**Background**

Packers of food, medicine and small goods lift light packs off a moving belt and set them in trays or boxes, often turned to suit. They need a four-axis delta picker robot that hangs from the packing machine's roof, works above open product and is hosed down every day. It is a premium product: hygiene and uptime come before price, but price still counts. About 150 a year are wanted. The maker is a mid-size robot builder with its own machining, fabrication and assembly. It can buy castings, mouldings, forgings, composite parts, extrusions, coatings and standard drives.

**Goals**

- Work circle 1200 mm across, held over at least 200 mm of height, with at least 380 mm of height on the axis.
- Permitted load 15 kg, gripper included.
- Acceleration of 100 m/s² with 1 kg. A typical transfer is 300 mm.
- Repeatability 0.1 mm.
- Tool rotation of at least one full turn, 4.5 N m continuous, at least 500 rpm.

**Constraints**

- Ceiling mount: three M16 bolts on a 355 mm circle. The machine frame meets the robot only at these bolts and is open between them, with 250 mm free above the mounting face.
- Gripper face: ISO 9409-1-31.5-4-M5. The gripper's 12 mm air hose comes down from the roof.
- Mass at most 130 kg.
- Supply 400 V three-phase, from drives in the machine's cabinet. The machine's motor cables end in M23 plugs.
- Daily hose-down with mild detergent. Water must drain away, and nothing may flake or drip onto the product.
- The robot stands in a guarded cell. When power fails or the emergency stop acts, the arms must not fall.
- A motor must be replaceable on site without taking the robot down.

## Design

## What a pick asks of the shoulders

Two cases size the drives: 15 kg moved gently, and 1 kg at 100 m/s². I estimate 155 N m at the worst shoulder for the first and 254 N m for the second, both to be tested. So I want 200 N m rated and 300 N m peak. A 300 mm transfer at 100 m/s² peaks at √(100 × 0.3) = 5.5 m/s.

## Reaching a 1200 mm circle

The shoulders lie 230 mm from the axis, the cranks are 380 mm long, the rods 900 mm, and the plate's joints sit 50 mm from its centre. At the rim a rod leans sideways by asin(600/900) = 41.8°, and the joints allow 42°. The ball plane works from 878 to 1303 mm under the top plate's upper face.

| Choice | Taken | Alternative | Why it loses |
|---|---|---|---|
| Rod length | 900 mm | 800 mm | Leans asin(600/800) = 48.6° at the rim |
| Tool rotation | Fixed motor, telescopic shaft | Motor on the moving plate | Each 2 kg there costs 200 N at 100 m/s², and its cable flexes over the product |
| Rod joints | Open cups held by springs | Closed rod ends | Far less tilt, and grease and dirt stay inside |
| Shoulder gear | 40:1 | 10:1 | 300 N m needs 30 N m; the motor peaks at 28 |
| Housing | Welded sheet | Casting | Patterns and skin finishing for 150 a year |

## Shoulder drives

A 6000 rpm servo through 40:1 gives 150 rpm, or 900°/s. At 48 V per 1000 rpm it needs 288 V of the 400. Its 8 N m makes 320 N m before losses, so the gearbox's 200 N m sets the continuous rating. Speeding up its own rotor takes the motor to about 12.5 N m. The current limit of 16 A gives 12.8 N m, which is 512 N m in a jam; the gearbox bears 525 in an emergency stop. A jam at full speed adds the rotor's 0.72 × 15.7²/2 = 89 J, whose shock has still to be worked out. A brake that closes without power holds each arm.

The gearbox's own bearings carry the arm. Nine M6 screws on a 50 mm circle hold 9 × 12 kN × 0.12 × 25 mm = 324 N m by friction, only 8% above the gearbox's peak of 300 and on an assumed friction, so the slip torque must be measured before release. They are bare stainless with a proof stress of 900 MPa, and 12 kN loads them to two thirds of it. Coated steel screws of class 12.9 would hold 432 N m, but could flake over the product. A 6 mm dowel takes the rest of a jam: 512 − 324 = 188 N m, or 7.5 kN, which shears it at 266 MPa, little for a hardened pin.

## Arms and rods that are light and washable

The arm is a 52 mm stainless tube. Its wall is 6 mm at the hub seam and steps down inside to 4 and 2 mm, because the bending falls toward the elbow. About 232 N m at the seam, over a section modulus of 8970 mm³, is 26 MPa each way. That range of 52 MPa lies under the 65 MPa I allow a ground, inspected butt weld.

At the top of the work space, 180 mm toward an arm, that arm's crank and rods close to 32.4°. Then 300 N m puts 300 / 0.381 / sin 32.4° / 2 = 735 N in each rod. A 20 × 0.5 mm tube buckles at π²EI/L² = 3.4 kN.

The joints are 16 mm balls in acetal cups. Twelve springs of 55 N hold the cups on and take up play. For cleaning, a rod pulls off against its springs, with about 2 × (55 + 4.5 × 9) = 190 N at an end.

## Turning the tool through a moving shaft

The shaft runs from a 10:1 drive in the floor through two universal joints. Between them it is 619 to 1044 mm long; rubber buffers stop it at 613 and 1050. At the upper rim it bends atan(600/619) = 44°, and the joints allow 45°.

A 20 mm centre tube carries the lower crosshead, which slides on two 16 mm guide tubes 54 mm apart. These are keyed into the upper crosshead and into a bridge above the lower joint. When the shaft is extended, each guide tube carries nearly half the torque by twisting, so both ends need keys.

The motor is capped at 9 N m at the tool, but its brake can hold 22. Bent by 44°, the shaft then sees 22 / cos 44° = 31 N m. Each joint is a block with an 8 mm pin and a 5 mm pin right through it. The smaller bends at 31 / 0.021 = 1480 N × 2.6 mm, or 313 MPa, so it is hardened; the larger is hardened against wear.

## Keeping water moving

Three pods hang below the flat housing, and each arm motor lies in its own cover, tilted 12°. Pods and covers have open drains in their heels, tapped M10 × 1. A cover's drain runs into the bend, so that its bore meets the lowest line of the heel; on the flat beside the bend it would leave about 1 ml standing. Its hole is drilled after folding, and the weld fills the gap of up to 1.5 mm between its boss and the bend. The floor drains through a 15 mm tube that also passes the gripper's hose. Lip seals and O-rings guard the gearboxes.

## Pieces and how they are made

At 150 robots a year I plan no moulds: even the spring rollers, 24 to a robot, come to only 3600 and can be turned. Laser-cut tabs and slots place the sheets for welding, and the small parts come from bar.

| Pieces | Material | Process and what it asks |
|---|---|---|
| Top plate, floor, webs, shelves | Stainless 304, 6 mm | Laser; corner reliefs in the top plate's slots |
| Side walls, pod wraps | 304, 3 mm | Laser, fold at 4 or 10 mm inside radius |
| Motor covers | 304, 2 mm shell, 3 mm ends | Laser, fold, drill the drain's hole, weld |
| Gearbox seats, bosses, seal rings, arm tubes, socket heads, shaft adapters and plugs, tie rods | 304 | Turn; seats finished once in their web or floor |
| Arm hubs, yokes | 304 | Mill; joint faces cut after welding |
| Crossheads, bridge | 304 | Mill; the tube bores from one zero |
| Shaft and rod tubes | 304 | Saw; shaft tubes ground after welding |
| Ball pins, joint blocks and pins | Hardenable stainless | Turn or mill; joint pins 420 at 50 HRC |
| Moving plate, tool flange, forks | Aluminium 6061-T6 | Mill or turn, anodise |
| Cups, rollers, slide bushes | Acetal | Turn |
| Cover gaskets | EPDM | Cut from sheet |

Motors, gearboxes, seals, springs, the 65 × 85 × 10 mm tool bearing, joint bushes, M23 sockets and fasteners are bought.

## Leads, assembly and service

No cable runs along an arm. Each main motor's power and encoder leads stay inside its cover and pod and end in two sockets under a window in the top plate, where the machine's plugs are worked by hand. The tool motor is plugged at its own sockets.

Seats go into webs and floor first and are finished there, so the whole housing needs no milling. After welding come the drives, leads, covers, arms, shaft, plate, rods and last the springs, each with its rollers already in its hooks. A pin through each hub sets the arm's zero.

For service, four cap nuts free a cover. An arm gearbox's clamp screw lies outside the side wall, so its motor comes off alone. Its brake goes with it, so the arm is first brought level, by hand with 24 V on the brake if the motor is dead, and locked with the 5 mm zero pin, the gripper off. I estimate 10 N m there, or 185 N at the pin's 54 mm radius; over the 9 mm gap behind the hub that bends it at 136 MPa, little for a hardened pin.

## Check against the brief

- **Work circle and height:** met; 1200 mm over 225 mm of height, and 425 mm on the axis. At the upper rim the rods are 0.2° and the shaft's joints 0.9° from their limits.
- **15 kg:** to be tested; I estimate 155 of 200 N m.
- **100 m/s² with 1 kg:** 254 of 300 N m; to be tested. The speed for a 300 mm transfer is missed in places: the shoulders give 5.9 m/s sideways at the top of the axis against 5.5 needed, but by my estimate only about 5.2 in the worst direction high up and 470 mm out. There a transfer takes 5.2/100 + 0.3/5.2 = 0.1097 s, not 0.1095; the brief sets no transfer time, so this 0.2% needs no change.
- **Repeatability:** to be tested. At the 381 mm crank 0.1 mm is 0.9 arc minutes, so the gearbox's backlash, not named yet, must be settled with its maker.
- **Rotation:** met; endless at the flange, 4.5 N m, 600 rpm. The gripper's hose has no swivel in the model yet, and must get one or be shown to take a full turn. At full bend, 4.5 N m and 600 rpm the joint bushes see about 0.9 of their 1.3 MPa m/s, so their life is to be tested.
- **Mount, gripper face, hose, supply and plugs:** met; three M16 on 355 mm, four M5 on 31.5 mm, a 15 mm tube for the 12 mm hose, 400 V motors and M23 sockets.
- **Room above:** met; 157 of 250 mm with a plug on the tool motor, which leaves 93 for the cable's bend.
- **Mass:** met; 110 kg is the design figure and I estimate about 115, of 130 allowed.
- **Hose-down:** missed in part, the rest to be tested. The top plate and floor are level and hold a film, and about 0.2 ml may stay in each pod, whose drain lies on the flat beside the bend. The top plate must slope to its windows and the floor to drains of its own, with the bosses and the tool seat kept level and the hose's tube raised above the floor. Each pod must drain at its lowest line, as the covers do, and all drains must be piped clear of the product. The tool bearing is open and could drip grease; it must be a sealed one.
- **Arms held without power:** brakes fitted; to be tested. The arm brakes' torque isn't named yet and must be worked out for the worst pose.
- **Motor change on site:** met for the three arm motors, with the zero pin in; to be tried for the tool motor. Its clamp screw lies inside the housing, and lifted straight out with its gearbox it needs about 310 mm above the mounting face, where 250 are free. But the pair stands 110 mm high without its plugs; unbolted and raised by 130 it reaches 240 mm, and the screw is then 9 mm above the top plate. Once that is undone, the gearbox goes back down and the motor alone needs about 242 mm.
- **Uptime:** not shown; the life of cups, slide bushes and gearboxes must be worked out for the packer's cycle.
- **Price:** not costed.

The weak spots I accept, unless a change is named:

- Longer transfers meet the shoulders' speed limit, most of all high up.
- A full brake stop at 44° bends a guide tube at mid-span to about 205 MPa, the proof stress of soft 304. At the 9 N m cap it is about 86 MPa. The tube could stay bent, so it must be ordered hard drawn, with a higher proof stress.
- The tool has about 0.8° of rotary play, by estimate. Beyond 7 mm from the axis that is over 0.1 mm, so bushes and keys must fit closer unless the packer, still to be asked, allows it.
- The buffers stop a slow jog only. A runaway at speed depends on the controller, as the shoulders have no hard stops. From 5.5 m/s even 100 m/s² takes 5.5²/200 = 0.15 m to stop, so the drives need a safety-rated speed limit that falls toward every edge of the work space, and that cuts torque and closes the brakes when it is passed; the run-on, with the brakes' delay, has to be worked out.
- The painted tool motor stands in the open and could shed paint, and strong alkali would attack the anodised parts. The motor needs a bare stainless case, no larger than now and with M23 sockets, and whether one is sold must be checked.

Open points, none yet in the model that follows:

- Before release: safe limits, drainage, bare motor, sealed tool bearing, harder guide tubes, rotary play, hose swivel, hub slip torque, jam shock, gearbox backlash, arm brakes' torque.

design.py (build123d, millimetres) builds the pieces and their assembly, and ends with product, the parts list, where each made piece names the folder of its shop programs. Its other words: bodies: what moves as one, the first standing still; joins: how the copies of a body hold; joints: a tree, each at 0 in the pose drawn; stops: copies that meet at the end of a range; loops: pins that close a linkage; couples: gears, screws, belts and cables; springs: their two ends; cables: drawn only; order: each copy with the way it comes from, and how far; show: about six seconds of the product at work; stands: false if it is held, hung or bolted down; mounted: what a wall, door or bench holds; carries: the load of its use; yearly: how many are made in a year; spec: the ratings, loads, sizes and flows of such a product; drives: what moves each axis; tools: tool points with their payload; tolerances: datums, sizes and fits that matter, by piece. Part 1 of 3:

FILE: design.py
"""Four-axis stainless delta picker with a flat housing: 1200 mm work circle, 15 kg permitted load."""

import math
from types import SimpleNamespace

from build123d import *


# ---------------------------------------------------------------- axes
# Housing coordinates: z = 0 is the top plate's upper face, and the first arm points to -y.
SECTORS, DIAGONALS = (0, 120, 240), (45, 135, 225, 315)
SHOULDER_R, SHOULDER_Z = 230, -265
ARM_L, ELBOW_DROP = 380, 28  # the balls lie below the tube's axis
ARM_ANGLE, ARM_UP, ARM_DOWN = 1, -55, 92
ROD_L, BALL_SPAN, PLATE_R = 900, 110, 50
SIDE_SWING = 42
SHAFT_ANGLE = 30

# ---------------------------------------------------------------- housing
PLATE_T, WALL_T, BEND_R = 6, 3, 4
SIDE_X, CORNER_Y, DEPTH = 170, -210, 190
POD_X, POD_TIP, POD_INNER = 42, -280, -140
POD_BROW, POD_KNEE_Z = (-318, -160), -185
TAB_L, TAB_PLAY, TAB_RELIEF = 16, 0.25, 1  # the relief is the radius of the notch in a slot's corner
WALL_TABS, WEB_TABS = (-180, -40, 100), (-131, -53)
WEB_END = -38
TONGUE_W, TONGUE_R, TONGUE_FOOT, TONGUE_ANKLE, TONGUE_TOE = 40, 20, 90, 20, 6  # the floor's rib through each pod, and its foot on the wrap
WEB_WINDOW = (-92, -34, 68, 32)  # y, z, width, height
WINDOW_R = 9
POD_WINDOW, INNER_WINDOW = (107, -230, 77, 59), (107, -102, 60, 84)  # x, y, width, length
LOBE_W, LOBE_R, LOBE_ANGLE = 77, 73, -10
LOBE_HOLE_R, WINDOW_HOLES = 86, ((71, -148), (143, -148))  # M5, for cable clamps
MOUNT_CIRCLE, MOUNT_ANGLE = 355, -75  # ceiling mount: 3 x M16 on PCD 355
BOSS_D, BOSS_TOP_D, BOSS_H, BOSS_SHANK, BOSS_L, BOSS_EDGE = 36, 32, 8, 30, 40, 1.5
BOSS_RIM, BOSS_FOOT = 1, 4  # the foot flares between these heights
BOSS_THREAD, BOSS_THREAD_L, BOSS_DRILL_L, BOSS_SINK = 16, 30, 36, 17
FEED_AT, FEED_D, FEED_L = (-92, -90), 22, 60
FEED_BORE, FEED_SPIGOT = 15, 19
DRAIN_U, DRAIN_THREAD, DRAIN_PITCH = -57, 10, 1  # open, in the heel of each pod, and tapped for a drain line
WELD_PLAY = 0.5  # of a turned piece in its laser-cut hole
SHELF_Z, SHELF_Y, SHELF_W, SHELF_SLOT, SHELF_EARTH = -82, -228, 76, (72, 32), (133, -206.5)  # under each pod's window
PANEL_L, PANEL_W, PANEL_EAR, PANEL_R, PANEL_SOCKET_SPAN, PANEL_SCREW_SPAN = 74, 36, 14, 6, 40, 44  # the socket plate
PANEL_THREAD, PANEL_PITCH, PANEL_FLAT, PANEL_NUT_FLATS, PANEL_NUT_H = 25, 1.5, 11.7, 30, 5  # an M23 bulkhead socket's neck and nut
PANEL_MOUTH, SHELL_COLLAR, SHELL_COLLAR_T, SHELL_L, GLAND_FLATS, GLAND_L = 24, 30, 4, 38, 22, 13  # its mouth above the plate, its backshell below
CLEAR = {4: 4.5, 5: 5.5, 6: 6.6, 8: 9}
PITCH = {4: 0.7, 5: 0.8, 6: 1, 8: 1.25, 16: 2}
CHAMFER = 0.5

# ---------------------------------------------------------------- motor covers
COVER_W, COVER_H, COVER_R, COVER_L = 152, 178, 13, 330
COVER_Z, COVER_TILT = -249, 12  # tilted so that water runs off
COVER_T, COVER_END_T = 2, 3
RIM_W, RIM_LUG = 7, 30  # sealing rim and its corners
COVER_DRAIN_U, COVER_DRAIN_Z, DRAIN_BOSS_D, DRAIN_BOSS_H, DRAIN_BOSS_HOLE = -61, 25, 16, 5, 13  # the bore meets the lowest line of each cover's heel
GASKET_T, STOP_D, STOP_T, STOP_ROOM = 4, 17, 3, 0.5  # 40 Shore A, squeezed until the rim meets a thick washer on each tie rod
TIE_D, TIE_THREAD, TIE_FOOT, TIE_HOLE, TIE_TOMMY, TIE_TOMMY_Z = 8, 6, 13, 9, 3, 300
TIE_TIP, TIE_NOSE, TIE_CONE = 6.5, 15, 4  # beyond the cover; the threaded nose, and the cone that leads the rim on
WELD_NUT_FLATS, WELD_NUT_H, WELD_NUT_COLLAR, WELD_NUT_COLLAR_H, WELD_NUT_HOLE = 11, 5, 7.9, 0.75, 8  # DIN 929 M6
TIE_AT = [(u * (COVER_W / 2 - COVER_R), v * (COVER_H / 2 - COVER_R)) for u in (1, -1) for v in (1, -1)]

# ---------------------------------------------------------------- drives
# Drive coordinates: z = 0 is the housing's outer face, and z runs inward along the axis.
SEAT_T, SEAT_LIP, SEAT_RIM, RIM_GAP = 18, 5, 9, 0.25
RIM_RING_Z, RIM_CORD, RIM_GROOVE_W, RIM_GROOVE_H = 22.5, 2.5, 3.15, 2  # the O-ring round a gearbox's flange
FLANGE_T, FLANGE_THREAD_L = 12, 10  # a gearbox's flange and its blind threads
RING_T, COLLAR_H, RING_PILOT, RING_GAP = 4, 3, 1, 0.5
OUTPUT_Z, GEAR_PILOT_Z, ORING_Z, ORING_CORD, RING_BOLT_L = -9, 12, 15, 2, 30
SOCKET_D, SOCKET_THREAD, SOCKET_RISE, SOCKET_SPAN, SOCKET_L, SOCKET_ROUND = 20, 23, 21, 31, 46, 8  # M23 motor sockets
PLUG_D, PLUG_L, PLUG_GRIP = 26, 55, 8
MAIN = SimpleNamespace(  # inside of gearbox and motor
    ratio=40, out_d=70, pilot=90, seal_w=10, ring_d=120, collar=92, circle=108, bolts=16, bolt=5,
    gear_d=96, gear_l=155, gear_bearing=(86, 12), sun_d=14, hub_d=42, clamp=6, clamp_l=16,
    frame=108, spigot=95, screw_circle=115, screw=8, screw_l=25, foot=12, notch=31, shaft_d=19, shaft_l=40,
    length=271, bore=86, rotor_d=44, bearing=(20, 47, 14), stator=(28, 166), brake=(196, 228), encoder_end=260,
    socket_z=232, socket_way=-1)
TOOL = SimpleNamespace(  # inside of gearbox and motor
    ratio=10, out_d=50, pilot=62, seal_w=7, ring_d=86, collar=64, circle=76, bolts=8, bolt=4,
    gear_d=68, gear_l=81, gear_bearing=(60, 8), sun_d=8, hub_d=29, clamp=4, clamp_l=12,
    frame=70, spigot=60, screw_circle=82, screw=5, screw_l=16, foot=8, notch=24, shaft_d=11, shaft_l=23,
    length=213, bore=56, rotor_d=32, bearing=(12, 28, 8), stator=(20, 128), brake=(148, 176), encoder_end=201,
    socket_z=181, socket_way=1)
GAUGE_ANGLE, GAUGE_D, GAUGE_L = -67.5, 5, 10  # a pin through the hub's nose enters the seat here when the arm is level
MOTOR_EARTH = (41, -45, 94)  # lug on the central motor, in its coordinates
BOARD_T = 1.6
SEAL_PRESS = 0.3  # of a lip seal, in its bore and on its shaft
OUTPUT_PLAY = 0.1  # of a pilot in a gearbox's flange, so that the dowel beside it finds its H7 hole
OUTPUT_POSITION = 0.02  # the zone in which the drive adapter's pilot and dowel lie
UNIT_GAP = 0.03  # between the fixed and the turning parts of a bought unit

# ---------------------------------------------------------------- upper arm
# Arm coordinates: x along the shoulder axis, the tube along -y.
ARM_D, ARM_WALL = 52, 2
ARM_ROOT, ROOT_WALL, ROOT_L, STEP_WALL, STEP_L = 50, 6, 24, 4, 64  # the tube's wall thickens inside toward its seam with the hub
ROOT_LAND, TUBE_BEVEL, HUB_BEVEL, ROOT_LIP_L, ROOT_LIP_EDGE = 1.5, 30, 45, 1.5, 0.3  # that seam's V groove, and the lip that centres the tube
HUB_D, HUB_FACE, HUB_BACK = 74, 27, POD_X + OUTPUT_Z
HUB_HEAD_D, HUB_REAR, HUB_FRONT = 53, -22, -30  # the head that closes the tube
HUB_PILOT, HUB_PILOT_L, HUB_CIRCLE, HUB_DOWEL = 31.5, 4, 50, 6  # the pilot, circle and dowel of ISO 9409-1-50
HUB_PITCH, HUB_SPREAD, HUB_SCREW_L, HUB_TAP_L, HUB_WASHER_D, HUB_WASHER_T = 30, 120, 30, 12, 12, 1.6  # nine M6 at 12 kN hold 324 N m by friction
HUB_BOSS_D, HUB_BOSS_X, HUB_FLUTE_R, PAD_FLANK = 14, 15, 3.5, 105
HUB_RIB_W, HUB_RIB_Y, HUB_FILLET, HUB_NOSE_W = 26, -4, 7, 16
HUB_POCKET, HUB_POCKET_Y = 38, -40
HUB_DOWEL_ANGLE, HUB_DOWEL_L, HUB_DOWEL_IN, HUB_DOWEL_HOLE_L = 150, 18, 7, 12
YOKE_T, EAR_X, EAR_H, YOKE_FILLET, YOKE_ARCH, YOKE_EDGE = 12, 42, 12, 8, 45, 4
SPIGOT_L, SPIGOT_PLAY = 3, 0.25
YOKE_POCKET, YOKE_FLOOR = 43, 3

# ---------------------------------------------------------------- ball joints and rods
BALL_D, NECK_D, NECK_FILLET, PIN_COLLAR, PIN_COLLAR_L, PIN_FLATS, PIN_RIM = 16, 7, 1, 12, 3.5, 10, 1
PIN_SEAT = BALL_SPAN / 2 - EAR_X
PIN_THREAD, PIN_THREAD_L, RELIEF_D, RELIEF_L, RELIEF_R = 8, 13, 6.4, 2.5, 1
PIN_TAP_L, PIN_DRILL_L = 15, 17.5
PIN_SINK = RELIEF_D + 2 * RELIEF_R  # the mouth of a pin's hole clears the fillet under its collar
ROD_D, ROD_WALL, ROD_OFFSET = 20, 0.5, 4  # hard drawn tube; its axis lies outside the ball's centre
EYE_D, EYE_T, EYE_NECK = 26, 10, 15
HEAD_CONE, HEAD_L, HEAD_FLAT, HEAD_SLOPE, HEAD_FILLET = 20, 38, 13, 1.4, 6
HEAD_BORE, HEAD_BORE_Z = 17, 26
LINER_D, LINER_NOSE, LINER_STEP, LINER_HOLE = 20, 15, 2.5, 7
PRESS, BALL_PLAY = 0.1, 0.15  # pressing the liner in takes up two thirds of the play
PIVOT_Z, PIVOT_D, PIVOT_L, PIVOT_HOLE, DOWEL_PRESS, DOWEL_PLAY = 32, 3, 33, 3.1, 0.03, 0.03
PIVOT_GROOVE, PIVOT_GROOVE_W, PIVOT_GROOVE_Y, E_CLIP_D, E_CLIP_T = 2.3, 0.7, 14.7, 6, 0.6  # DIN 6799
ROLLER_D, ROLLER_W, ROLLER_Y, ROLLER_GROOVE, ROLLER_BORE = 9, 4, 12.5, 1.85, 3.1
WIRE_D, COIL_R, COILS = 1.4, 3.3, 26
COIL_PITCH, FREE_PITCH = 1.8, 1.4  # as hooked, and close wound when free
HOOK_R, SHORT_LEG = 3.9, 26
HOOK_TAIL, HOOK_PINCH, HOOK_TIP = 14, 2, 4  # the tail closes behind the roller, and its tip flares to lead the roller in

# ---------------------------------------------------------------- moving plate
MOVER_T, MOVER_WAIST, MOVER_EAR, MOVER_NOTCH, MOVER_FILLET = 12, 53, 24, 55, 6
MOVER_HOLES = ((34, -37), (-34, -37))
BEARING_ID, BEARING_OD, BEARING_W, BEARING_BALL, BEARING_BALLS, BEARING_LAP = 65, 85, 10, 5.5, 24, 1.5
RETAINER_T, RETAINER_INSET, BEARING_PRESS = 2, 1.5, 0.02
FLANGE_RECESS, FLANGE_FLOOR, FLANGE_BODY, FLANGE_FACE = 52, -3, -13, -24
FLANGE_SLOT_R, FLANGE_SLOT_W, FLANGE_SLOT_ARC = 23, 5.6, 50
FLANGE_HUB, FLANGE_CIRCLE, FLANGE_PILOT, FLANGE_PILOT_L, FLANGE_DOWEL = 40, 31.5, 20, 4, 5  # ISO 9409-1-31.5-4-M5
FLANGE_TAP_L, FLANGE_DRILL_L = 8, 10.5
CLIP_GROOVE, CLIP_T, CLIP_SLOT = 62, 2.5, 2.65  # DIN 471

# ---------------------------------------------------------------- telescopic shaft
FORK_D, FORK_L, FORK_BASE, FORK_GAP = 30, 25, 7.5, 18
FORK_ROOT, FORK_FLARE, FORK_FILLET = 25, 8, 6
FORK_SPIGOT, FORK_SPIGOT_L, FORK_SCREW, FORK_SCREW_L, FORK_GRIP = 14, 5, 8, 16, 9  # one screw from behind holds a fork
FORK_DOWEL, FORK_DOWEL_L, FORK_DOWEL_AT, FORK_DOWEL_HOLE_L = 3, 10, (11, 0), 6
ADAPTER_T, ADAPTER_PILOT, ADAPTER_CIRCLE, ADAPTER_DOWEL_L = 13, 25, 40, 10  # between the tool gearbox and the first fork
COUPLING_D, COUPLING_CIRCLE, COUPLING_PILOT, COUPLING_PILOT_L = 38, 29, 18, 2  # between the second fork and the centre tube
TOP_PLUG_H, TOP_PLUG_T = 10, 5
BLOCK_PIN = SimpleNamespace(d=8, length=30, ear=15, bush_d=10, bush_l=5.5, flange=15)  # with its fork's ears and bushes
CROSS_PIN = SimpleNamespace(d=5, length=35, ear=12, bush_d=7, bush_l=5, flange=11)  # it runs through the block pin
CROSS_PRESS, CROSS_PLAY, CROSS_EDGE, CROSS_HOLE, PUNCH_FLAT = 0.02, 0.2, 0.3, 5.2, 1.2
CROSS_GROOVE, CROSS_GROOVE_W, CROSS_GROOVE_X, CROSS_CLIP_D, CROSS_CLIP_T = 4, 0.8, 15.3, 9, 0.7  # DIN 6799
EAR_BUSH_T, EAR_BUSH_PRESS, EAR_BUSH_PLAY = 1, 0.03, 0.04  # pressed into an H7 eye, the bore is F10 on an h6 pin
CENTRE_D, GUIDE_D, TUBE_WALL, GUIDE_X = 20, 16, 1, 27
SLEEVE_WALL, RIB_H, RIB_T, WAIST_R = 1.5, 1.5, 3, 8.5
BAND_H, BAND_W = 1, 8  # round the middle of each sleeve that holds a bush
BUSH_WALL, BUSH_EDGE, BUSH_SLIT = 1.5, 0.3, 3
BUSH_PLAY = {GUIDE_D: 0.03, CENTRE_D: 0.06}  # on the ground tubes; the guide tubes carry the torque
BUSH_COLLAR, BUSH_COLLAR_W, BUSH_GROOVE, BUSH_GROOVE_W = 0.4, 3, 0.5, 3.2
BUSH_FLOAT = (0, 0.3)  # the second guide bush finds its tube's pitch in an oblong seat
UPPER_HEAD_Z, UPPER_HEAD_H, LOWER_HEAD_Z, LOWER_HEAD_H, BRIDGE_H = -454, 42, -793, 32, 29
BUFFER_BORE, BUFFER_D, BUFFER_T = 15, 22, 3  # a rubber ring stretched over each end of a guide tube
BORE_FLOOR, TUBE_PLAY, BOLT_SINK = 3, 0.04, 7  # under a tube's end
END_PLUG_H, END_PLUG_L, END_PLUG_PLAY, END_BOLT, GUIDE_BOLT_L = 5, 16, 0.2, {GUIDE_D: 6, CENTRE_D: 8}, 12
TANG_WALL, TANG_H, TANG_SEAT, TANG_PLAY = 2.5, 3.2, 3, 0.04  # keys a tube to its crosshead or bridge
TANG_BAND = 0.012  # plus or minus, on the flanks of a tang and of its recess


# ---------------------------------------------------------------- worked-out places
def polar(r, angle):
    return r * math.cos(math.radians(angle)), r * math.sin(math.radians(angle))


def turned(point, angle):
    c, s = polar(1, angle)
    return (c * point[0] - s * point[1], s * point[0] + c * point[1], *point[2:])


def all_round(points):
    return [turned(p, a) for a in SECTORS for p in points]


def on_cover(u, v):
    """A point of the tilted cover section, as (y, z) of the housing."""
    y, z = turned((u, v), COVER_TILT)
    return y - SHOULDER_R, z + COVER_Z


def corner(inset=0):
    """Where a side wall turns into the short face before the next pod."""
    x = SIDE_X - inset
    return x, 2 * (-CORNER_Y - inset) - math.sqrt(3) * x


TILT_SLOPE = math.tan(math.radians(COVER_TILT))
POD_HEEL = on_cover(-COVER_W / 2, -COVER_H / 2)
POD = [  # outer line of a pod: y, z and outer radius
    (POD_TIP, -PLATE_T),
    (*POD_BROW, BEND_R + WALL_T),
    (POD_HEEL[0] - (POD_KNEE_Z - POD_HEEL[1]) * TILT_SLOPE, POD_KNEE_Z, BEND_R + WALL_T),
    (*POD_HEEL, COVER_R),
    (POD_INNER, POD_HEEL[1] + (POD_INNER - POD_HEEL[0]) * TILT_SLOPE, COVER_R),
    (POD_INNER, PLATE_T - DEPTH)]
WRAP = [*POD[:-1], (POD_INNER, -DEPTH)]  # its inner end stands under the floor
WALL_PLAN = [(SIDE_X, CORNER_Y), (*corner(), BEND_R + WALL_T), turned((POD_X, CORNER_Y), 120)]
COVER_HALF = [(0, -COVER_H / 2), (COVER_W / 2, -COVER_H / 2, COVER_R), (COVER_W / 2, COVER_H / 2, COVER_R), (0, COVER_H / 2)]
COVER_HALF_Z, COVER_END_Z = STOP_T + COVER_END_T, COVER_L - COVER_END_T
TIE_L = COVER_L + TIE_TIP - STOP_T  # from its shoulder to its tip
WRAP_W = SIDE_X - WALL_T - POD_X - PLATE_T
TONGUE_TIP = POD_HEEL[0] + (DEPTH + POD_HEEL[1]) * TILT_SLOPE + WALL_T * math.hypot(1, TILT_SLOPE) + TAB_PLAY  # just inside the wrap's front
DRAIN_AT, DRAIN_WAY = (WRAP_W / 2, *on_cover(DRAIN_U, -COVER_H / 2)), (0, *polar(1, COVER_TILT - 90))
COVER_DRAIN_AT = (-COVER_DRAIN_U, COVER_H / 2, COVER_DRAIN_Z)  # on the half that is turned round
PANEL_AT = POD_WINDOW[:2]
GLAND_END = -PLATE_T - SHELL_L - GLAND_L
PANEL_SOCKETS = [(PANEL_AT[0] + s * PANEL_SOCKET_SPAN / 2, PANEL_AT[1]) for s in (1, -1)]
PANEL_SCREWS = [(PANEL_AT[0], PANEL_AT[1] + s * PANEL_SCREW_SPAN / 2) for s in (-1, 1)]
BOSS_AT = polar(MOUNT_CIRCLE / 2, MOUNT_ANGLE)
LOBE_HOLES = all_round([polar(LOBE_HOLE_R, LOBE_ANGLE - 90)])
EARTH_AT = LOBE_HOLES[1]
TOP_TAPPED = all_round(WINDOW_HOLES) + [p for p in LOBE_HOLES if p != EARTH_AT]
ELBOW_Y, ELBOW_Z = (a + b for a, b in zip(turned((-ARM_L, -ELBOW_DROP), ARM_ANGLE), (-SHOULDER_R, SHOULDER_Z)))
MOVER_Z = ELBOW_Z - math.sqrt(ROD_L**2 - (ELBOW_Y + PLATE_R) ** 2)
TOP = -MOVER_Z - FLANGE_FACE  # the tool flange is the lowest point
UPPER_JOINT_Z = -DEPTH + OUTPUT_Z - ADAPTER_T - FORK_L
LOWER_JOINT_Z = MOVER_Z + FLANGE_FLOOR + FORK_L
BRIDGE_Z = LOWER_JOINT_Z + FORK_L
CENTRE_TUBE_Z = LOWER_HEAD_Z + BOLT_SINK + BORE_FLOOR + END_PLUG_H
COUPLING_T = FORK_GRIP - COUPLING_PILOT_L
CENTRE_TUBE_L = UPPER_JOINT_Z - FORK_L - COUPLING_T - TOP_PLUG_H - CENTRE_TUBE_Z
GUIDE_TOP = UPPER_HEAD_Z + UPPER_HEAD_H - BORE_FLOOR - END_PLUG_H
GUIDE_FOOT = BRIDGE_Z + BORE_FLOOR + END_PLUG_H
GUIDE_TUBE_L = GUIDE_TOP - GUIDE_FOOT
ROD_TUBE_L, ARM_TUBE_L = ROD_L - 2 * HEAD_L, ARM_L - YOKE_T / 2 - ARM_ROOT
BEVEL_H = ROOT_WALL - ROOT_LAND
TUBE_BEVEL_L, HUB_BEVEL_L = (BEVEL_H * math.tan(math.radians(a)) for a in (TUBE_BEVEL, HUB_BEVEL))
HUB_SCREWS = [polar(HUB_CIRCLE / 2, a) for a in range(-HUB_SPREAD, HUB_SPREAD + 1, HUB_PITCH)]
HUB_DOWEL_AT = polar(HUB_CIRCLE / 2, HUB_DOWEL_ANGLE)
GAUGE_AT, HUB_GAUGE_AT = polar(MAIN.circle / 2, GAUGE_ANGLE), polar(MAIN.circle / 2, GAUGE_ANGLE + COVER_TILT)
SPRING_FREE_L = BALL_SPAN - COILS * (COIL_PITCH - FREE_PITCH)  # between the hooks' centres
CROSS_W = FORK_GAP - 2 * EAR_BUSH_T - CROSS_PLAY
FORK_BORE_L, COUPLING_BORE_L = FORK_SPIGOT_L + CHAMFER, COUPLING_PILOT_L + CHAMFER
ADAPTER_SCREWS, ADAPTER_DOWEL_AT = [polar(ADAPTER_CIRCLE / 2, a) for a in DIAGONALS], (0, ADAPTER_CIRCLE / 2)
COUPLING_SCREWS, COUPLING_DOWEL_AT = [polar(COUPLING_CIRCLE / 2, a) for a in DIAGONALS], (0, COUPLING_CIRCLE / 2)
GUIDES_AT = [(GUIDE_X, 0), (-GUIDE_X, 0)]
ON_FLOOR = (Align.CENTER, Align.CENTER, Align.MIN)
HANGING = (Align.CENTER, Align.CENTER, Align.MAX)


# ---------------------------------------------------------------- sketches
def outline(*corners):
    """A face with straight sides; a corner (x, y, r) is rounded to r."""
    with BuildSketch() as face:
        Polygon(*[c[:2] for c in corners], align=None)
        for x, y, *radius in corners:
            if radius:
                fillet(face.vertices().sort_by_distance((x, y, 0))[0], radius[0])
    return face.sketch


def folded(line, thickness):
    """Section of a sheet whose outer face follows the line and whose bends all go to the left."""
    ways = [(Vector(b[:2]) - Vector(a[:2])).normalized() for a, b in zip(line, line[1:])]
    lefts = [Vector(-w.Y, w.X) for w in ways]
    inner = []
    for point, before, after in zip(line, [lefts[0], *lefts], [*lefts, lefts[-1]]):
        at = Vector(point[:2]) + (before + after) * thickness / (1 + before.dot(after))
        inner.append((at.X, at.Y, *[r - thickness for r in point[2:]]))
    return outline(*line, *inner[::-1])


def lathe_section(*points):
    """Half section (radius, z) of a round piece, ready to revolve about z."""
    return Plane.XZ * outline(*points)


def ring_section(bore, outside, z0, z1, edge=0.3):
    a, b = bore / 2, outside / 2
    return lathe_section((a + edge, z0), (b - edge, z0), (b, z0 + edge), (b, z1 - edge), (b - edge, z1), (a + edge, z1), (a, z1 - edge), (a, z0 + edge))


def tabbed_edge(centres):
    """The tabs on a wall's upper edge, from +y to -y."""
    return [p for y in sorted(centres, reverse=True) for p in ((y + TAB_L / 2, -PLATE_T), (y + TAB_L / 2, 0), (y - TAB_L / 2, 0), (y - TAB_L / 2, -PLATE_T))]


def cover_opening():
    """The way through a side wall, gasket and rim; it leaves a lug for each tie rod."""
    u, v, lug = COVER_W / 2 - RIM_W, COVER_H / 2 - RIM_W, RIM_LUG
    half = [(u, lug - v, WINDOW_R), (u, v - lug, WINDOW_R), (u - lug, v, WINDOW_R), (lug - u, v, WINDOW_R)]
    return outline(*half, *[turned(p, 180) for p in half])


def side_wall_face(end):
    """A side wall in (y, z), from its pod to y = end."""
    with BuildSketch() as face:
        add(outline(*WRAP, (end, -DEPTH), (end, -PLATE_T), *tabbed_edge(WALL_TABS)))
        with Locations(Location(on_cover(0, 0), COVER_TILT)):
            add(cover_opening(), mode=Mode.SUBTRACT)
        with Locations(*[on_cover(*at) for at in TIE_AT]):
            Circle(WELD_NUT_HOLE / 2, mode=Mode.SUBTRACT)
    return face.sketch


def lobes(centre_d, side_d, fillet_r):
    """Three sleeves in a row, joined by hollow waists."""
    a, b = centre_d / 2 + fillet_r, side_d / 2 + fillet_r
    x = (a**2 - b**2 + GUIDE_X**2) / (2 * GUIDE_X)
    y = math.sqrt(a**2 - x**2)
    with BuildSketch() as face:
        for s in (1, -1):
            add(outline((0, 0), (s * x, -y), (s * GUIDE_X, 0), (s * x, y)))
        with GridLocations(2 * x, 2 * y, 2, 2):
            Circle(fillet_r, mode=Mode.SUBTRACT)
        Circle(centre_d / 2)
        with GridLocations(2 * GUIDE_X, 0, 2, 1):
            Circle(side_d / 2)
    return face.sketch


def mover_outline(inset=0):
    """The moving plate: three sides with an ear for a ball pin at each end."""
    ear, back = -PLATE_R - EAR_H / 2 + inset, -PLATE_R + EAR_H / 2
    waist, x = -MOVER_WAIST + inset, EAR_X - inset
    half = [(MOVER_EAR - MOVER_FILLET, waist, 2 * MOVER_FILLET), (MOVER_EAR, ear, MOVER_FILLET), (x, ear), (x, back)]
    side = [(-p[0], *p[1:]) for p in half[::-1]] + half
    return outline(*all_round([*side, (*polar(MOVER_NOTCH - inset, -30), 3 * MOVER_FILLET)]))


def blind_hole(d, depth, core=None, core_depth=None):
    """A hole down from z = 0 that ends in the drill's point; a tapped one goes on at its core size."""
    core, core_depth = core or d, core_depth or depth
    steps = [(d / 2, -depth), (core / 2, -depth)] if core < d else []
    with BuildPart() as hole:
        revolve(lathe_section((0, 0), (d / 2, 0), *steps, (core / 2, -core_depth), (0, -core_depth - core / 2 * math.tan(math.radians(20)))), Axis.Z)
    return hole.part


def tapped_hole(thread, depth, drill_depth):
    return blind_hole(thread, depth, round(thread - PITCH[thread] + 0.01, 1), drill_depth)


def ball_pin_hole():
    """Tapped and countersunk, down from z = 0."""
    r = PIN_SINK / 2
    with BuildPart() as hole:
        add(tapped_hole(PIN_THREAD, PIN_TAP_L, PIN_DRILL_L))
        revolve(lathe_section((0, 0), (r, 0), (0, -r)), Axis.Z)
    return hole.part


def fork_seat(depth):
    """What a joint fork needs, down from z = 0: a bore for its spigot, a hole for its dowel, and the way for its screw from behind."""
    r, hole, c = FORK_SPIGOT / 2, CLEAR[FORK_SCREW] / 2, CHAMFER
    behind = [(r, -FORK_GRIP), (r, -depth)] if depth > FORK_GRIP else []
    with BuildPart() as holes:
        revolve(lathe_section((0, 0), (r + c, 0), (r, -c), (r, -FORK_BORE_L), (hole, -FORK_BORE_L), (hole, -FORK_GRIP), *behind, (0, -depth)), Axis.Z)
        with Locations(FORK_DOWEL_AT):
            add(blind_hole(FORK_DOWEL + DOWEL_PLAY, FORK_DOWEL_HOLE_L))
    return holes.part


def led_in_bore(d, depth, edge=CHAMFER, both=False):
    """A flat-bottomed bore down from z = 0 with a lead-in; both gives one at each end."""
    r = d / 2
    far = [(r, edge - depth), (r + edge, -depth)] if both else [(r, -depth)]
    with BuildPart() as bore:
        revolve(lathe_section((0, 0), (r + edge, 0), (r, -edge), *far, (0, -depth)), Axis.Z)
    return bore.part


def tube(d, wall, length):
    with BuildPart() as part:
        with BuildSketch():
            Circle(d / 2)
            Circle(d / 2 - wall, mode=Mode.SUBTRACT)
        extrude(amount=length)
    return part.part


def clipped_pin(d, length, groove, width, reach):
    """A pin about its middle, with a groove for a clip beyond reach at each end."""
    with BuildPart() as pin:
        Cylinder(d / 2, length)
        chamfer(pin.edges().filter_by(GeomType.CIRCLE), d / 10)
        with BuildSketch(Plane.XZ):
            with Locations(*[(groove / 2, s * (reach + width / 2)) for s in (1, -1)]):
                Rectangle(d, width, align=(Align.MIN, Align.CENTER))
        revolve(axis=Axis.Z, mode=Mode.SUBTRACT)
    return pin.part


# ---------------------------------------------------------------- housing, TIG welded
# Webs and floor come with their seats welded in and finished; a jig holds the four pilots and the three bosses while the rest is welded.
def top_plate_face():
    """The top plate without its screw holes."""
    with BuildSketch() as face:
        add(outline(*all_round([(POD_X, CORNER_Y), (POD_X, POD_TIP), (SIDE_X, POD_TIP), (*corner(), BEND_R + WALL_T)])))
        lobe = [(-LOBE_W / 2, -LOBE_R, WINDOW_R), (LOBE_W / 2, -LOBE_R, WINDOW_R), (LOBE_W / 2, -LOBE_W / 2 / math.sqrt(3), WINDOW_R)]
        add(outline(*all_round([turned(p, LOBE_ANGLE) for p in lobe])), mode=Mode.SUBTRACT)
        with PolarLocations(0, 3):
            for x, y, width, length in (POD_WINDOW, INNER_WINDOW):
                with Locations((x, y)):
                    RectangleRounded(width, length, WINDOW_R, mode=Mode.SUBTRACT)
            for x, tabs, width in ((SIDE_X, WALL_TABS, 2 * WALL_T), (POD_X + PLATE_T / 2, WEB_TABS, PLATE_T)):
                slot = (width + 2 * TAB_PLAY, TAB_L + 2 * TAB_PLAY)
                with Locations(*[(x, y) for y in tabs]):
                    Rectangle(*slot, mode=Mode.SUBTRACT)
                    with GridLocations(*slot, 2, 2):
                        Circle(TAB_RELIEF, mode=Mode.SUBTRACT)
            with Locations(BOSS_AT):
                Circle((BOSS_SHANK + WELD_PLAY) / 2, mode=Mode.SUBTRACT)
    return face.sketch


def make_top_plate():
    with BuildPart() as plate:
        extrude(top_plate_face(), amount=-PLATE_T)
        with Locations(*TOP_TAPPED):
            Hole(5 / 2)
        with Locations(EARTH_AT):
            Hole(CLEAR[5] / 2)
    return plate.part


def make_floor():
    """A tongue runs through each pod and backs the web above its gearbox; it is welded from above along the web and along the wrap's front."""
    inner, web, root = SIDE_X - WALL_T, POD_X + PLATE_T, POD_INNER - WALL_T
    slot, edge, toe = web + WELD_PLAY, web + TONGUE_W, web + TONGUE_FOOT
    tongue = [(slot, POD_INNER), (slot, TONGUE_TIP), (toe, TONGUE_TIP), (toe, TONGUE_TIP + TONGUE_TOE),
              (edge, TONGUE_TIP + TONGUE_ANKLE, TONGUE_R), (edge, root - (inner - edge), TONGUE_R), (inner, root)]
    with BuildPart() as floor:
        with BuildSketch():
            add(outline(*all_round([(POD_X, CORNER_Y + WALL_T), (POD_X, POD_INNER), *tongue, (*corner(WALL_T), BEND_R)])))
            Circle((TOOL.ring_d + WELD_PLAY) / 2, mode=Mode.SUBTRACT)
            with Locations(FEED_AT):
                Circle((FEED_SPIGOT + WELD_PLAY) / 2, mode=Mode.SUBTRACT)
        extrude(amount=PLATE_T)
    return floor.part


def make_web():
    """The arm's side of a pod; it runs on inside the housing as a rib."""
    y, z, width, height = WEB_WINDOW
    with BuildPart() as web:
        with BuildSketch(Plane.YZ):
            add(outline(*POD, (WEB_END, PLATE_T - DEPTH), (WEB_END, -PLATE_T), *tabbed_edge(WEB_TABS)))
            with Locations((y, z)):
                RectangleRounded(width, height, WINDOW_R, mode=Mode.SUBTRACT)
            with Locations((BOSS_AT[1], 0)):
                Rectangle(BOSS_SHANK + WELD_PLAY, 2 * BOSS_L, mode=Mode.SUBTRACT)
            with Locations((-SHOULDER_R, SHOULDER_Z)):
                Circle((MAIN.ring_d + WELD_PLAY) / 2, mode=Mode.SUBTRACT)
        extrude(amount=PLATE_T)
    return web.part


def make_side_wall():
    with BuildPart() as wall:
        with BuildSketch(Plane.YZ.offset(SIDE_X)):
            add(side_wall_face(WALL_TABS[-1] + TAB_L))
        extrude(amount=-WALL_T)
        with BuildSketch(Plane.XY.offset(-DEPTH)):  # the folded end
            add(folded([(SIDE_X, WALL_TABS[-1] + TAB_L), *WALL_PLAN[1:]], WALL_T))
        extrude(amount=DEPTH - PLATE_T)
    return wall.part


def make_pod_wrap():
    with BuildPart() as wrap:
        with BuildSketch(Plane.YZ):
            add(folded(WRAP, WALL_T))
        extrude(amount=WRAP_W)
        with Locations(Plane(DRAIN_AT, z_dir=DRAIN_WAY)):
            Hole(DRAIN_THREAD / 2, WALL_T)
    return wrap.part


def shelf_face():
    with BuildSketch() as face:
        with Locations((POD_X + PLATE_T + WRAP_W / 2, SHELF_Y)):
            Rectangle(WRAP_W, SHELF_W)
        with Locations(PANEL_AT):  # the motor plugs and the sockets' backshells pass here
            RectangleRounded(*SHELF_SLOT, PANEL_R, mode=Mode.SUBTRACT)
    return face.sketch


def make_socket_shelf():
    with BuildPart() as shelf:
        extrude(shelf_face(), amount=-PLATE_T)
        with Locations(*PANEL_SCREWS, SHELF_EARTH):
            Hole(5 / 2)
    return shelf.part


def socket_neck_face(play=0):
    """A bulkhead socket's threaded neck, with the flat that keeps it from turning."""
    with BuildSketch() as face:
        Circle((PANEL_THREAD + play) / 2)
        with Locations((PANEL_FLAT + play / 2, 0)):
            Rectangle(PANEL_THREAD, PANEL_THREAD, align=(Align.MIN, Align.CENTER), mode=Mode.SUBTRACT)
    return face.sketch


def panel_face():
    neck = socket_neck_face(WELD_PLAY)
    with BuildSketch() as face:
        with Locations(PANEL_AT):
            RectangleRounded(PANEL_L, PANEL_W, PANEL_R)
            RectangleRounded(PANEL_EAR, PANEL_SCREW_SPAN + 2 * PANEL_R, PANEL_R)
        with Locations(*PANEL_SOCKETS):
            add(neck, mode=Mode.SUBTRACT)
    return face.sketch


def make_socket_plate():
    """Takes the sockets of a motor's two made-up leads. It stays screwed down: the machine's plugs are gripped and turned through the pod's window."""
    with BuildPart() as plate:
        extrude(panel_face(), amount=PLATE_T)
        with Locations(*PANEL_SCREWS):
            Hole(CLEAR[5] / 2)
    return plate.part


def bolt_ring(drive):
    return [polar(drive.circle / 2, (n + 0.5) * 360 / drive.bolts) for n in range(drive.bolts)]


def seat(drive):
    """Its bore takes the gearbox's pilot and the lip seal, and its rim seals round the flange, behind the bolts."""
    # It is finished in its welded web or floor, as the whole housing does not go on the mill
    bore, r, c = drive.pilot / 2, drive.ring_d / 2, 2 * CHAMFER
    rim, top, z0, z1 = r + RIM_GAP, SEAT_T + SEAT_RIM, RIM_RING_Z - RIM_GROOVE_W / 2, RIM_RING_Z + RIM_GROOVE_W / 2
    with BuildPart() as part:
        revolve(lathe_section((bore + c, 0), (r, 0), (r, PLATE_T), (r + SEAT_LIP, PLATE_T), (r + SEAT_LIP, top),
                              (rim + c, top), (rim, top - c), (rim, z1), (r + RIM_GROOVE_H, z1), (r + RIM_GROOVE_H, z0), (rim, z0), (rim, SEAT_T),
                              (bore + c, SEAT_T), (bore, SEAT_T - c), (bore, c)), Axis.Z)
        with Locations(*bolt_ring(drive)):
            Hole(CLEAR[drive.bolt] / 2)
    return part.part


def make_main_seat():
    with BuildPart() as part:
        add(seat(MAIN))
        with Locations(Plane((*GAUGE_AT, 0), z_dir=(0, 0, -1))):
            add(blind_hole(GAUGE_D, GAUGE_L), mode=Mode.SUBTRACT)
    return part.part


def make_tool_seat():
    return seat(TOOL)


def make_mounting_boss():
    r, shank, c = BOSS_D / 2, BOSS_SHANK / 2, BOSS_EDGE
    with BuildPart() as boss:
        revolve(lathe_section((0, -BOSS_L), (shank - c, -BOSS_L), (shank, c - BOSS_L), (shank, 0), (r, 0),
                              (r, BOSS_RIM), (BOSS_TOP_D / 2, BOSS_FOOT), (BOSS_TOP_D / 2, BOSS_H), (0, BOSS_H)), Axis.Z)
        with Locations((0, 0, BOSS_H)):
            add(tapped_hole(BOSS_THREAD, BOSS_THREAD_L, BOSS_DRILL_L), mode=Mode.SUBTRACT)
            CounterSinkHole(BOSS_THREAD / 2, BOSS_SINK / 2, BOSS_THREAD_L, counter_sink_angle=90)
    return boss.part


def make_feed_tube():
    """Open, and flush with the floor's upper face: it drains the floor and passes the gripper's hose."""
    r, bore, spigot, c = FEED_D / 2, FEED_BORE / 2, FEED_SPIGOT / 2, 2 * CHAMFER
    with BuildPart() as part:
        revolve(lathe_section((bore, -FEED_L), (r - c, -FEED_L), (r, c - FEED_L), (r, 0), (spigot, 0),
                              (spigot, PLATE_T), (bore + c, PLATE_T), (bore, PLATE_T - c)), Axis.Z)
    return part.part


def seal_ring(drive):
    """Keeps the lip seal in and spreads the load of the gearbox's bolts."""
    bore, pilot, r, collar, c = drive.out_d / 2 + RING_GAP, (drive.pilot - SPIGOT_PLAY) / 2, drive.ring_d / 2, drive.collar / 2, 2 * CHAMFER
    front = -RING_T - COLLAR_H
    with BuildPart() as ring:
        revolve(lathe_section((bore, front), (collar - c, front), (collar, front + c), (collar, -RING_T), (r - c, -RING_T),
                              (r, c - RING_T), (r, 0), (pilot, 0), (pilot, RING_PILOT), (bore, RING_PILOT)), Axis.Z)
        with Locations(*bolt_ring(drive)):
            Hole(CLEAR[drive.bolt] / 2)
    return ring.part


def make_main_seal_ring():
    with BuildPart() as ring:
        add(seal_ring(MAIN))
        with Locations(GAUGE_AT):  # way for the zero pin
            Hole(CLEAR[GAUGE_D] / 2)
    return ring.part


def make_tool_seal_ring():
    return seal_ring(TOOL)


# ---------------------------------------------------------------- motor covers
def make_cover_half():
    with BuildPart() as half:
        extrude(folded(COVER_HALF, COVER_T), amount=COVER_END_Z - COVER_HALF_Z)
    return half.part


def make_drain_half():
    """The half that forms the cover's heel, where water gathers behind the rim. Its hole runs into the bend and is drilled after folding."""
    with BuildPart() as half:
        add(make_cover_half())
        with Locations(Plane(COVER_DRAIN_AT, z_dir=(0, 1, 0))):
            Hole(DRAIN_BOSS_HOLE / 2, 2 * COVER_T)
    return half.part


def make_drain_boss():
    """Flush with the cover's inside; open, and tapped for a drain line like the pod's."""
    r, bore, spigot = DRAIN_BOSS_D / 2, DRAIN_THREAD / 2, (DRAIN_BOSS_HOLE - SPIGOT_PLAY) / 2
    with BuildPart() as boss:
        revolve(lathe_section((bore, -DRAIN_BOSS_H), (r, -DRAIN_BOSS_H), (r, 0), (spigot, 0),
                              (spigot, COVER_T - BUSH_EDGE), (spigot - BUSH_EDGE, COVER_T), (bore, COVER_T)), Axis.Z)
    return boss.part


def cover_plate(thickness, hole, is_open):
    with BuildPart() as plate:
        with BuildSketch():
            RectangleRounded(COVER_W, COVER_H, COVER_R)
            with Locations(*TIE_AT):
                Circle(hole / 2, mode=Mode.SUBTRACT)
            if is_open:
                add(cover_opening(), mode=Mode.SUBTRACT)
        extrude(amount=thickness)
    return plate.part


def make_cover_end():
    return cover_plate(COVER_END_T, CLEAR[TIE_THREAD], False)


def make_cover_rim():
    return cover_plate(COVER_END_T, TIE_HOLE, True)


def make_cover_gasket():
    return cover_plate(GASKET_T, STOP_D + STOP_ROOM, True)


def make_tie_rod():
    """Its shoulder clamps the stop washer to the wall; its nose runs free through the cover's end, whatever the cover's length."""
    r, t, c, nose = TIE_D / 2, TIE_THREAD / 2, 2 * CHAMFER, TIE_L - TIE_NOSE
    with BuildPart() as rod:
        revolve(lathe_section((0, -TIE_FOOT), (t - c, -TIE_FOOT), (t, c - TIE_FOOT), (t, 0), (r, 0),
                              (r, nose - TIE_CONE), (t, nose), (t, TIE_L - c), (t - c, TIE_L), (0, TIE_L)), Axis.Z)
        with Locations(Plane((0, 0, TIE_TOMMY_Z), z_dir=(1, 0, 0))):  # for the tommy bar that tightens it
            Hole(TIE_TOMMY / 2)
    return rod.part


# ---------------------------------------------------------------- upper arm, TIG welded
# A jig holds the yoke's ears parallel to the hub's pilot. Hub face, pilot and holes are cut after welding, and the ears drilled from them.
# The root seam is a 75 degree V. Its first pass, on argon purge, melts right through the land and the lip under it, 2.4 mm in all.
# Before the yoke goes on, the root is ground smooth from inside and inspected, and the cap is ground flush: a full butt seam of class FAT 112.
# The worst pose bends it by 232 N m, which is 26 MPa each way in the 6 mm wall; the range of 52 MPa lies under the fatigue limit of 65.
def hub_face():
    """The disc in (y, z), with its nose for the zero pin."""
    with BuildSketch() as face:
        Circle(HUB_D / 2)
        SlotCenterPoint(Vector(HUB_GAUGE_AT) / 2, HUB_GAUGE_AT, HUB_NOSE_W)
        Rectangle(HUB_D, HUB_HEAD_D, align=(Align.MAX, Align.CENTER))
        fillet(face.vertices().filter_by(lambda v: abs(math.hypot(v.X, v.Y) - HUB_D / 2) < 0.01 and abs(v.Y) > 1), HUB_FILLET)
        with Locations((HUB_FRONT, 0)):
            Rectangle(HUB_D, HUB_D, align=(Align.MAX, Align.CENTER), mode=Mode.SUBTRACT)
    return face.sketch


def pad_face():
    """The screw bosses in (y, z), run together into one fluted block."""
    y, z = polar(HUB_BOSS_D / 2, PAD_FLANK)
    with BuildSketch() as face:
        Circle(HUB_CIRCLE / 2)
        with Locations(*[at for at in HUB_SCREWS if at[0] > -1]):
            Circle(HUB_BOSS_D / 2)
        fillet(face.vertices().filter_by(lambda v: v.X > 0 and math.hypot(v.X, v.Y) < HUB_CIRCLE / 2 + HUB_BOSS_D / 4), HUB_FLUTE_R)
        add(outline((y, HUB_CIRCLE / 2 + z), (HUB_REAR, HUB_HEAD_D / 2), (HUB_REAR, -HUB_HEAD_D / 2), (y, -HUB_CIRCLE / 2 - z)))
    return face.sketch


def rib_face():
    """The head in (y, z), with the rib that backs it."""
    half = [(HUB_RIB_Y, HUB_RIB_W / 2, HUB_FILLET), (HUB_REAR, HUB_RIB_W / 2, HUB_FILLET), (HUB_REAR, HUB_HEAD_D / 2), (HUB_FRONT, HUB_HEAD_D / 2)]
    return outline(*half, *[(y, -z, *r) for y, z, *r in half[::-1]])

def make_arm_hub():
    """One piece: disc, bosses, the head that closes the tube, and the tube's first length."""
    with BuildPart() as hub:
        extrude(Plane.YZ.offset(HUB_BACK) * hub_face(), amount=HUB_FACE - HUB_BACK)
        extrude(Plane.YZ.offset(HUB_FACE) * pad_face(), amount=HUB_BOSS_X - HUB_FACE)
        extrude(Plane.YZ * rib_face(), amount=HUB_FACE)
        with BuildSketch(Plane.XZ.offset(-HUB_REAR)):
            Circle(HUB_HEAD_D / 2)
        extrude(amount=HUB_REAR - HUB_FRONT)
        with BuildSketch(Plane.XZ.offset(-HUB_FRONT)):
            Circle(ARM_D / 2)
        extrude(amount=ARM_ROOT + HUB_FRONT)
        chamfer(hub.faces().filter_by(Plane.XZ).sort_by(Axis.Y)[0].edges(), HUB_BEVEL_L)
        with BuildSketch(Plane.XZ.offset(ARM_ROOT)):  # the lip
            Circle((ARM_D - SPIGOT_PLAY) / 2 - ROOT_WALL)
        extrude(amount=ROOT_LIP_L)
        chamfer(hub.faces().sort_by(Axis.Y)[0].edges(), ROOT_LIP_EDGE)
        with Locations(Plane.XZ.offset(-HUB_POCKET_Y)):
            Cylinder(HUB_POCKET / 2, ARM_ROOT, align=ON_FLOOR, mode=Mode.SUBTRACT)
        with BuildSketch(Plane.YZ.offset(HUB_BACK)):
            Circle((HUB_PILOT - OUTPUT_PLAY) / 2)
        extrude(amount=HUB_PILOT_L)
        chamfer(hub.faces().sort_by(Axis.X)[-1].edges(), CHAMFER)
        with Locations(Plane.YZ.offset(HUB_BACK)):
            with Locations(*HUB_SCREWS):
                Hole(CLEAR[6] / 2)
            with Locations(HUB_GAUGE_AT):
                Hole(GAUGE_D / 2)
            with Locations(HUB_DOWEL_AT):
                add(blind_hole(HUB_DOWEL - DOWEL_PRESS, HUB_DOWEL_HOLE_L), mode=Mode.SUBTRACT)
    return hub.part


def make_arm_tube():
    r = ARM_D / 2
    with BuildPart() as part:
        revolve(lathe_section((r - ROOT_WALL, 0), (r - BEVEL_H, 0), (r, TUBE_BEVEL_L), (r, ARM_TUBE_L), (r - ARM_WALL, ARM_TUBE_L),
                              (r - ARM_WALL, STEP_L), (r - STEP_WALL, STEP_L), (r - STEP_WALL, ROOT_L), (r - ROOT_WALL, ROOT_L)), Axis.Z)
    return part.part


def make_root_seam():
    """The filler metal in the V between hub and tube, as ground."""
    r = ARM_D / 2
    with BuildPart() as seam:
        revolve(lathe_section((r - BEVEL_H, 0), (r, -HUB_BEVEL_L), (r, TUBE_BEVEL_L)), Axis.Z)
    return seam.part


def yoke_face():
    with BuildSketch() as face:
        Circle(ARM_D / 2)
        with Locations((0, -ELBOW_DROP)):
            Rectangle(2 * EAR_X, EAR_H)
        fillet(face.vertices().filter_by(lambda v: 1 < abs(v.X) < ARM_D / 2 and v.Y < -1), YOKE_FILLET)
        with Locations((0, -ARM_D / 2 - CHAMFER - YOKE_ARCH)):
            Circle(YOKE_ARCH, mode=Mode.SUBTRACT)
    return face.sketch


def make_elbow_yoke():
    """Closes the tube, which lies along +z; the ears take the ball pins."""
    with BuildPart() as yoke:
        extrude(yoke_face(), amount=YOKE_T / 2, both=True)
        fillet(yoke.faces().sort_by(Axis.Z)[0].edges().filter_by(lambda e: abs(e.center().X) < EAR_X - 1), YOKE_EDGE)
        with Locations((0, 0, YOKE_T / 2)):
            Cylinder((ARM_D - SPIGOT_PLAY) / 2 - ARM_WALL, SPIGOT_L, align=ON_FLOOR)
        chamfer(yoke.faces().sort_by(Axis.Z)[-1].edges(), CHAMFER)
        with Locations((0, 0, YOKE_FLOOR - YOKE_T / 2)):
            Cylinder(YOKE_POCKET / 2, YOKE_T + SPIGOT_L, align=ON_FLOOR, mode=Mode.SUBTRACT)
        with Locations(*[Plane((s * EAR_X, -ELBOW_DROP, 0), z_dir=(s, 0, 0)) for s in (1, -1)]):
            add(ball_pin_hole(), mode=Mode.SUBTRACT)
    return yoke.part


# ---------------------------------------------------------------- ball joints and rods
def make_ball_pin():
    """Tightened to 20 N m, which keeps the collar's whole rim on its ear under any rod force."""
    neck, collar, t, end = NECK_D / 2, PIN_COLLAR / 2, PIN_THREAD / 2, -PIN_SEAT - PIN_THREAD_L
    root, start = RELIEF_D / 2, -PIN_SEAT - RELIEF_L
    with BuildPart() as pin:
        Sphere(BALL_D / 2)
        revolve(lathe_section((0, 0), (neck, 0), (neck, PIN_COLLAR_L - PIN_SEAT), (collar, PIN_COLLAR_L - PIN_SEAT), (collar, -PIN_SEAT),
                              (root, -PIN_SEAT, RELIEF_R), (root, start + t - root, RELIEF_R), (t, start), (t, end + 1), (t - 1, end), (0, end)), Axis.Z)
        fillet(pin.edges().filter_by(GeomType.CIRCLE).filter_by(lambda e: abs(e.radius - neck) < 0.01), NECK_FILLET)
        with Locations(*[(s * (PIN_FLATS / 2 + 1), 0, PIN_RIM - PIN_SEAT) for s in (1, -1)]):  # spanner flats
            Box(2, PIN_COLLAR, PIN_COLLAR_L, align=ON_FLOOR, mode=Mode.SUBTRACT)
    return pin.part


EYE_NECK_Z = math.sqrt(EYE_D**2 - EYE_NECK**2) / 2


def eye_cheeks():
    """What is cut away on both sides of the eye."""
    flat, out = EYE_T / 2, EYE_T / 2 + 2 * ROD_D
    with BuildSketch() as cheeks:
        add(outline((flat, -EYE_D), (out, -EYE_D), (out, HEAD_FLAT + 2 * ROD_D * HEAD_SLOPE), (flat, HEAD_FLAT, HEAD_FILLET)))
        mirror(about=Plane.YZ)
    return Plane.XZ * cheeks.sketch


def make_socket_head():
    """The tube lies along z; the ball enters from -x, and its centre lies at x = -ROD_OFFSET."""
    r, spigot, end = ROD_D / 2, (ROD_D - SPIGOT_PLAY) / 2 - ROD_WALL, HEAD_L + SPIGOT_L
    with BuildPart() as head:
        Sphere(EYE_D / 2, rotation=(0, 0, 90))
        revolve(lathe_section((0, 0), (EYE_NECK / 2, 0), (EYE_NECK / 2, EYE_NECK_Z), (r, HEAD_CONE), (r, HEAD_L),
                              (spigot, HEAD_L), (spigot, end - 0.3), (spigot - 0.3, end), (0, end)), Axis.Z)
        extrude(eye_cheeks(), amount=EYE_D, both=True, mode=Mode.SUBTRACT)
        with Locations((0, 0, end)):
            add(blind_hole(HEAD_BORE, end - HEAD_BORE_Z), mode=Mode.SUBTRACT)
        with Locations(Plane((-EYE_T / 2, 0, 0), z_dir=(-1, 0, 0))):
            CounterBoreHole(LINER_NOSE / 2, LINER_D / 2, EYE_T - LINER_STEP)
        with Locations(Plane((-ROD_OFFSET, 0, PIVOT_Z), z_dir=(0, 1, 0))):
            Hole(PIVOT_HOLE / 2)
    return head.part


LINER_Z = (ROD_OFFSET - EYE_T / 2, ROD_OFFSET + EYE_T / 2 - LINER_STEP, ROD_OFFSET + EYE_T / 2)  # mouth, step and nose, from the ball's centre


def make_socket_liner():
    mouth, step, nose = LINER_Z
    r, tip, cup = (LINER_D + PRESS) / 2, (LINER_NOSE - SPIGOT_PLAY) / 2, (BALL_D + BALL_PLAY) / 2
    with BuildPart() as liner:
        revolve(lathe_section((cup, mouth), (r, mouth), (r, step - CHAMFER), (r - CHAMFER, step), (tip, step),
                              (tip, nose), (LINER_HOLE / 2, nose), (LINER_HOLE / 2, 0), (cup, 0)), Axis.Z)
        Sphere(cup, arc_size1=0, align=ON_FLOOR, mode=Mode.SUBTRACT)
    return liner.part


def make_rod_tube():
    """Welded to its heads while their liner bores sit on two parallel mandrels, which set the rod's length and turn the cups one way."""
    return tube(ROD_D, ROD_WALL, ROD_TUBE_L)


def make_spring_pin():
    """Welded from inside a socket head's bore, so that no bead stands under a roller; a groove near each end takes the roller's clip."""
    return clipped_pin(PIVOT_D, PIVOT_L, PIVOT_GROOVE, PIVOT_GROOVE_W, PIVOT_GROOVE_Y)


def make_spring_roller():
    r, root, w, g = ROLLER_D / 2, HOOK_R - WIRE_D / 2, ROLLER_W / 2, ROLLER_GROOVE / 2
    bore = ROLLER_BORE / 2
    with BuildPart() as roller:
        revolve(lathe_section((bore, -w), (r, -w), (r, -g), (root, -g), (root, g), (r, g), (r, w), (bore, w)), Axis.Z)
    return roller.part


def make_rod_spring():
    """Bought tension spring as it sits: the hooks' centres lie on the coil's axis, at z = 0 and z = BALL_SPAN."""
    lead = math.degrees(math.acos(COIL_R / HOOK_R))  # the wire leaves the coil this far before each leg
    rise, height = HOOK_R * math.sin(math.radians(lead)), (COILS + 0.5 - lead / 180) * COIL_PITCH
    coil = Edge.make_helix(COIL_PITCH, height, COIL_R).moved(Pos(0, 0, SHORT_LEG) * Rot(0, 0, lead))
    with BuildLine() as path:
        add(coil)
        for end, s, z in ((0, -1, 0), (1, 1, BALL_SPAN)):
            x, knee = -s * HOOK_R, (coil @ end).Z + s * rise
            Spline(coil @ end, (x, 0, knee), tangents=((coil % end) * s, (0, 0, s)))
            Line((x, 0, knee), (x, 0, z))
            ThreePointArc((x, 0, z), (0, 0, z + s * HOOK_R), (-x, 0, z))
            throat = Vector(s * (HOOK_R - HOOK_PINCH), 0, z - s * HOOK_TAIL)
            Spline((-x, 0, z), throat, tangents=((0, 0, -s), (0, 0, -s)))
            TangentArc(throat, throat + (s * HOOK_PINCH, 0, -s * HOOK_TIP), tangent=(0, 0, -s))
    wire = Wire(path.edges())
    with BuildPart() as spring:
        with BuildSketch(Plane(wire @ 0, z_dir=wire % 0)):
            Circle(WIRE_D / 2)
        sweep(path=wire)
    return spring.part


# ---------------------------------------------------------------- moving plate
def make_moving_plate():
    with BuildPart() as plate:
        extrude(mover_outline(), amount=MOVER_T / 2, both=True)
        with Locations(Plane((0, 0, -MOVER_T / 2), z_dir=(0, 0, -1))):
            CounterBoreHole(BEARING_OD / 2 - BEARING_LAP, (BEARING_OD - BEARING_PRESS) / 2, BEARING_W)
        chamfer([e for e in plate.faces().sort_by(Axis.Z)[0].inner_wires().edges()], CHAMFER)
        with Locations(*all_round(MOVER_HOLES)):
            Hole(5 / 2)
        with Locations(*[Plane(turned((s * EAR_X, -PLATE_R, 0), a), z_dir=turned((s, 0, 0), a)) for a in SECTORS for s in (1, -1)]):
            add(ball_pin_hole(), mode=Mode.SUBTRACT)
    return plate.part


def make_bearing_retainer():
    with BuildPart() as retainer:
        with BuildSketch():
            add(mover_outline(RETAINER_INSET))
            Circle(BEARING_OD / 2 - BEARING_LAP, mode=Mode.SUBTRACT)
            with Locations(*all_round(MOVER_HOLES)):
                Circle(CLEAR[5] / 2, mode=Mode.SUBTRACT)
        extrude(amount=RETAINER_T)
    return retainer.part


FLANGE_SCREWS = [polar(FLANGE_CIRCLE / 2, a) for a in DIAGONALS]


def flange_slots():
    with BuildSketch() as slots:
        for angle in DIAGONALS:
            with BuildLine():
                arc = CenterArc((0, 0), FLANGE_SLOT_R, angle - FLANGE_SLOT_ARC / 2, FLANGE_SLOT_ARC)
            SlotArc(arc, FLANGE_SLOT_W)
    return slots.sketch
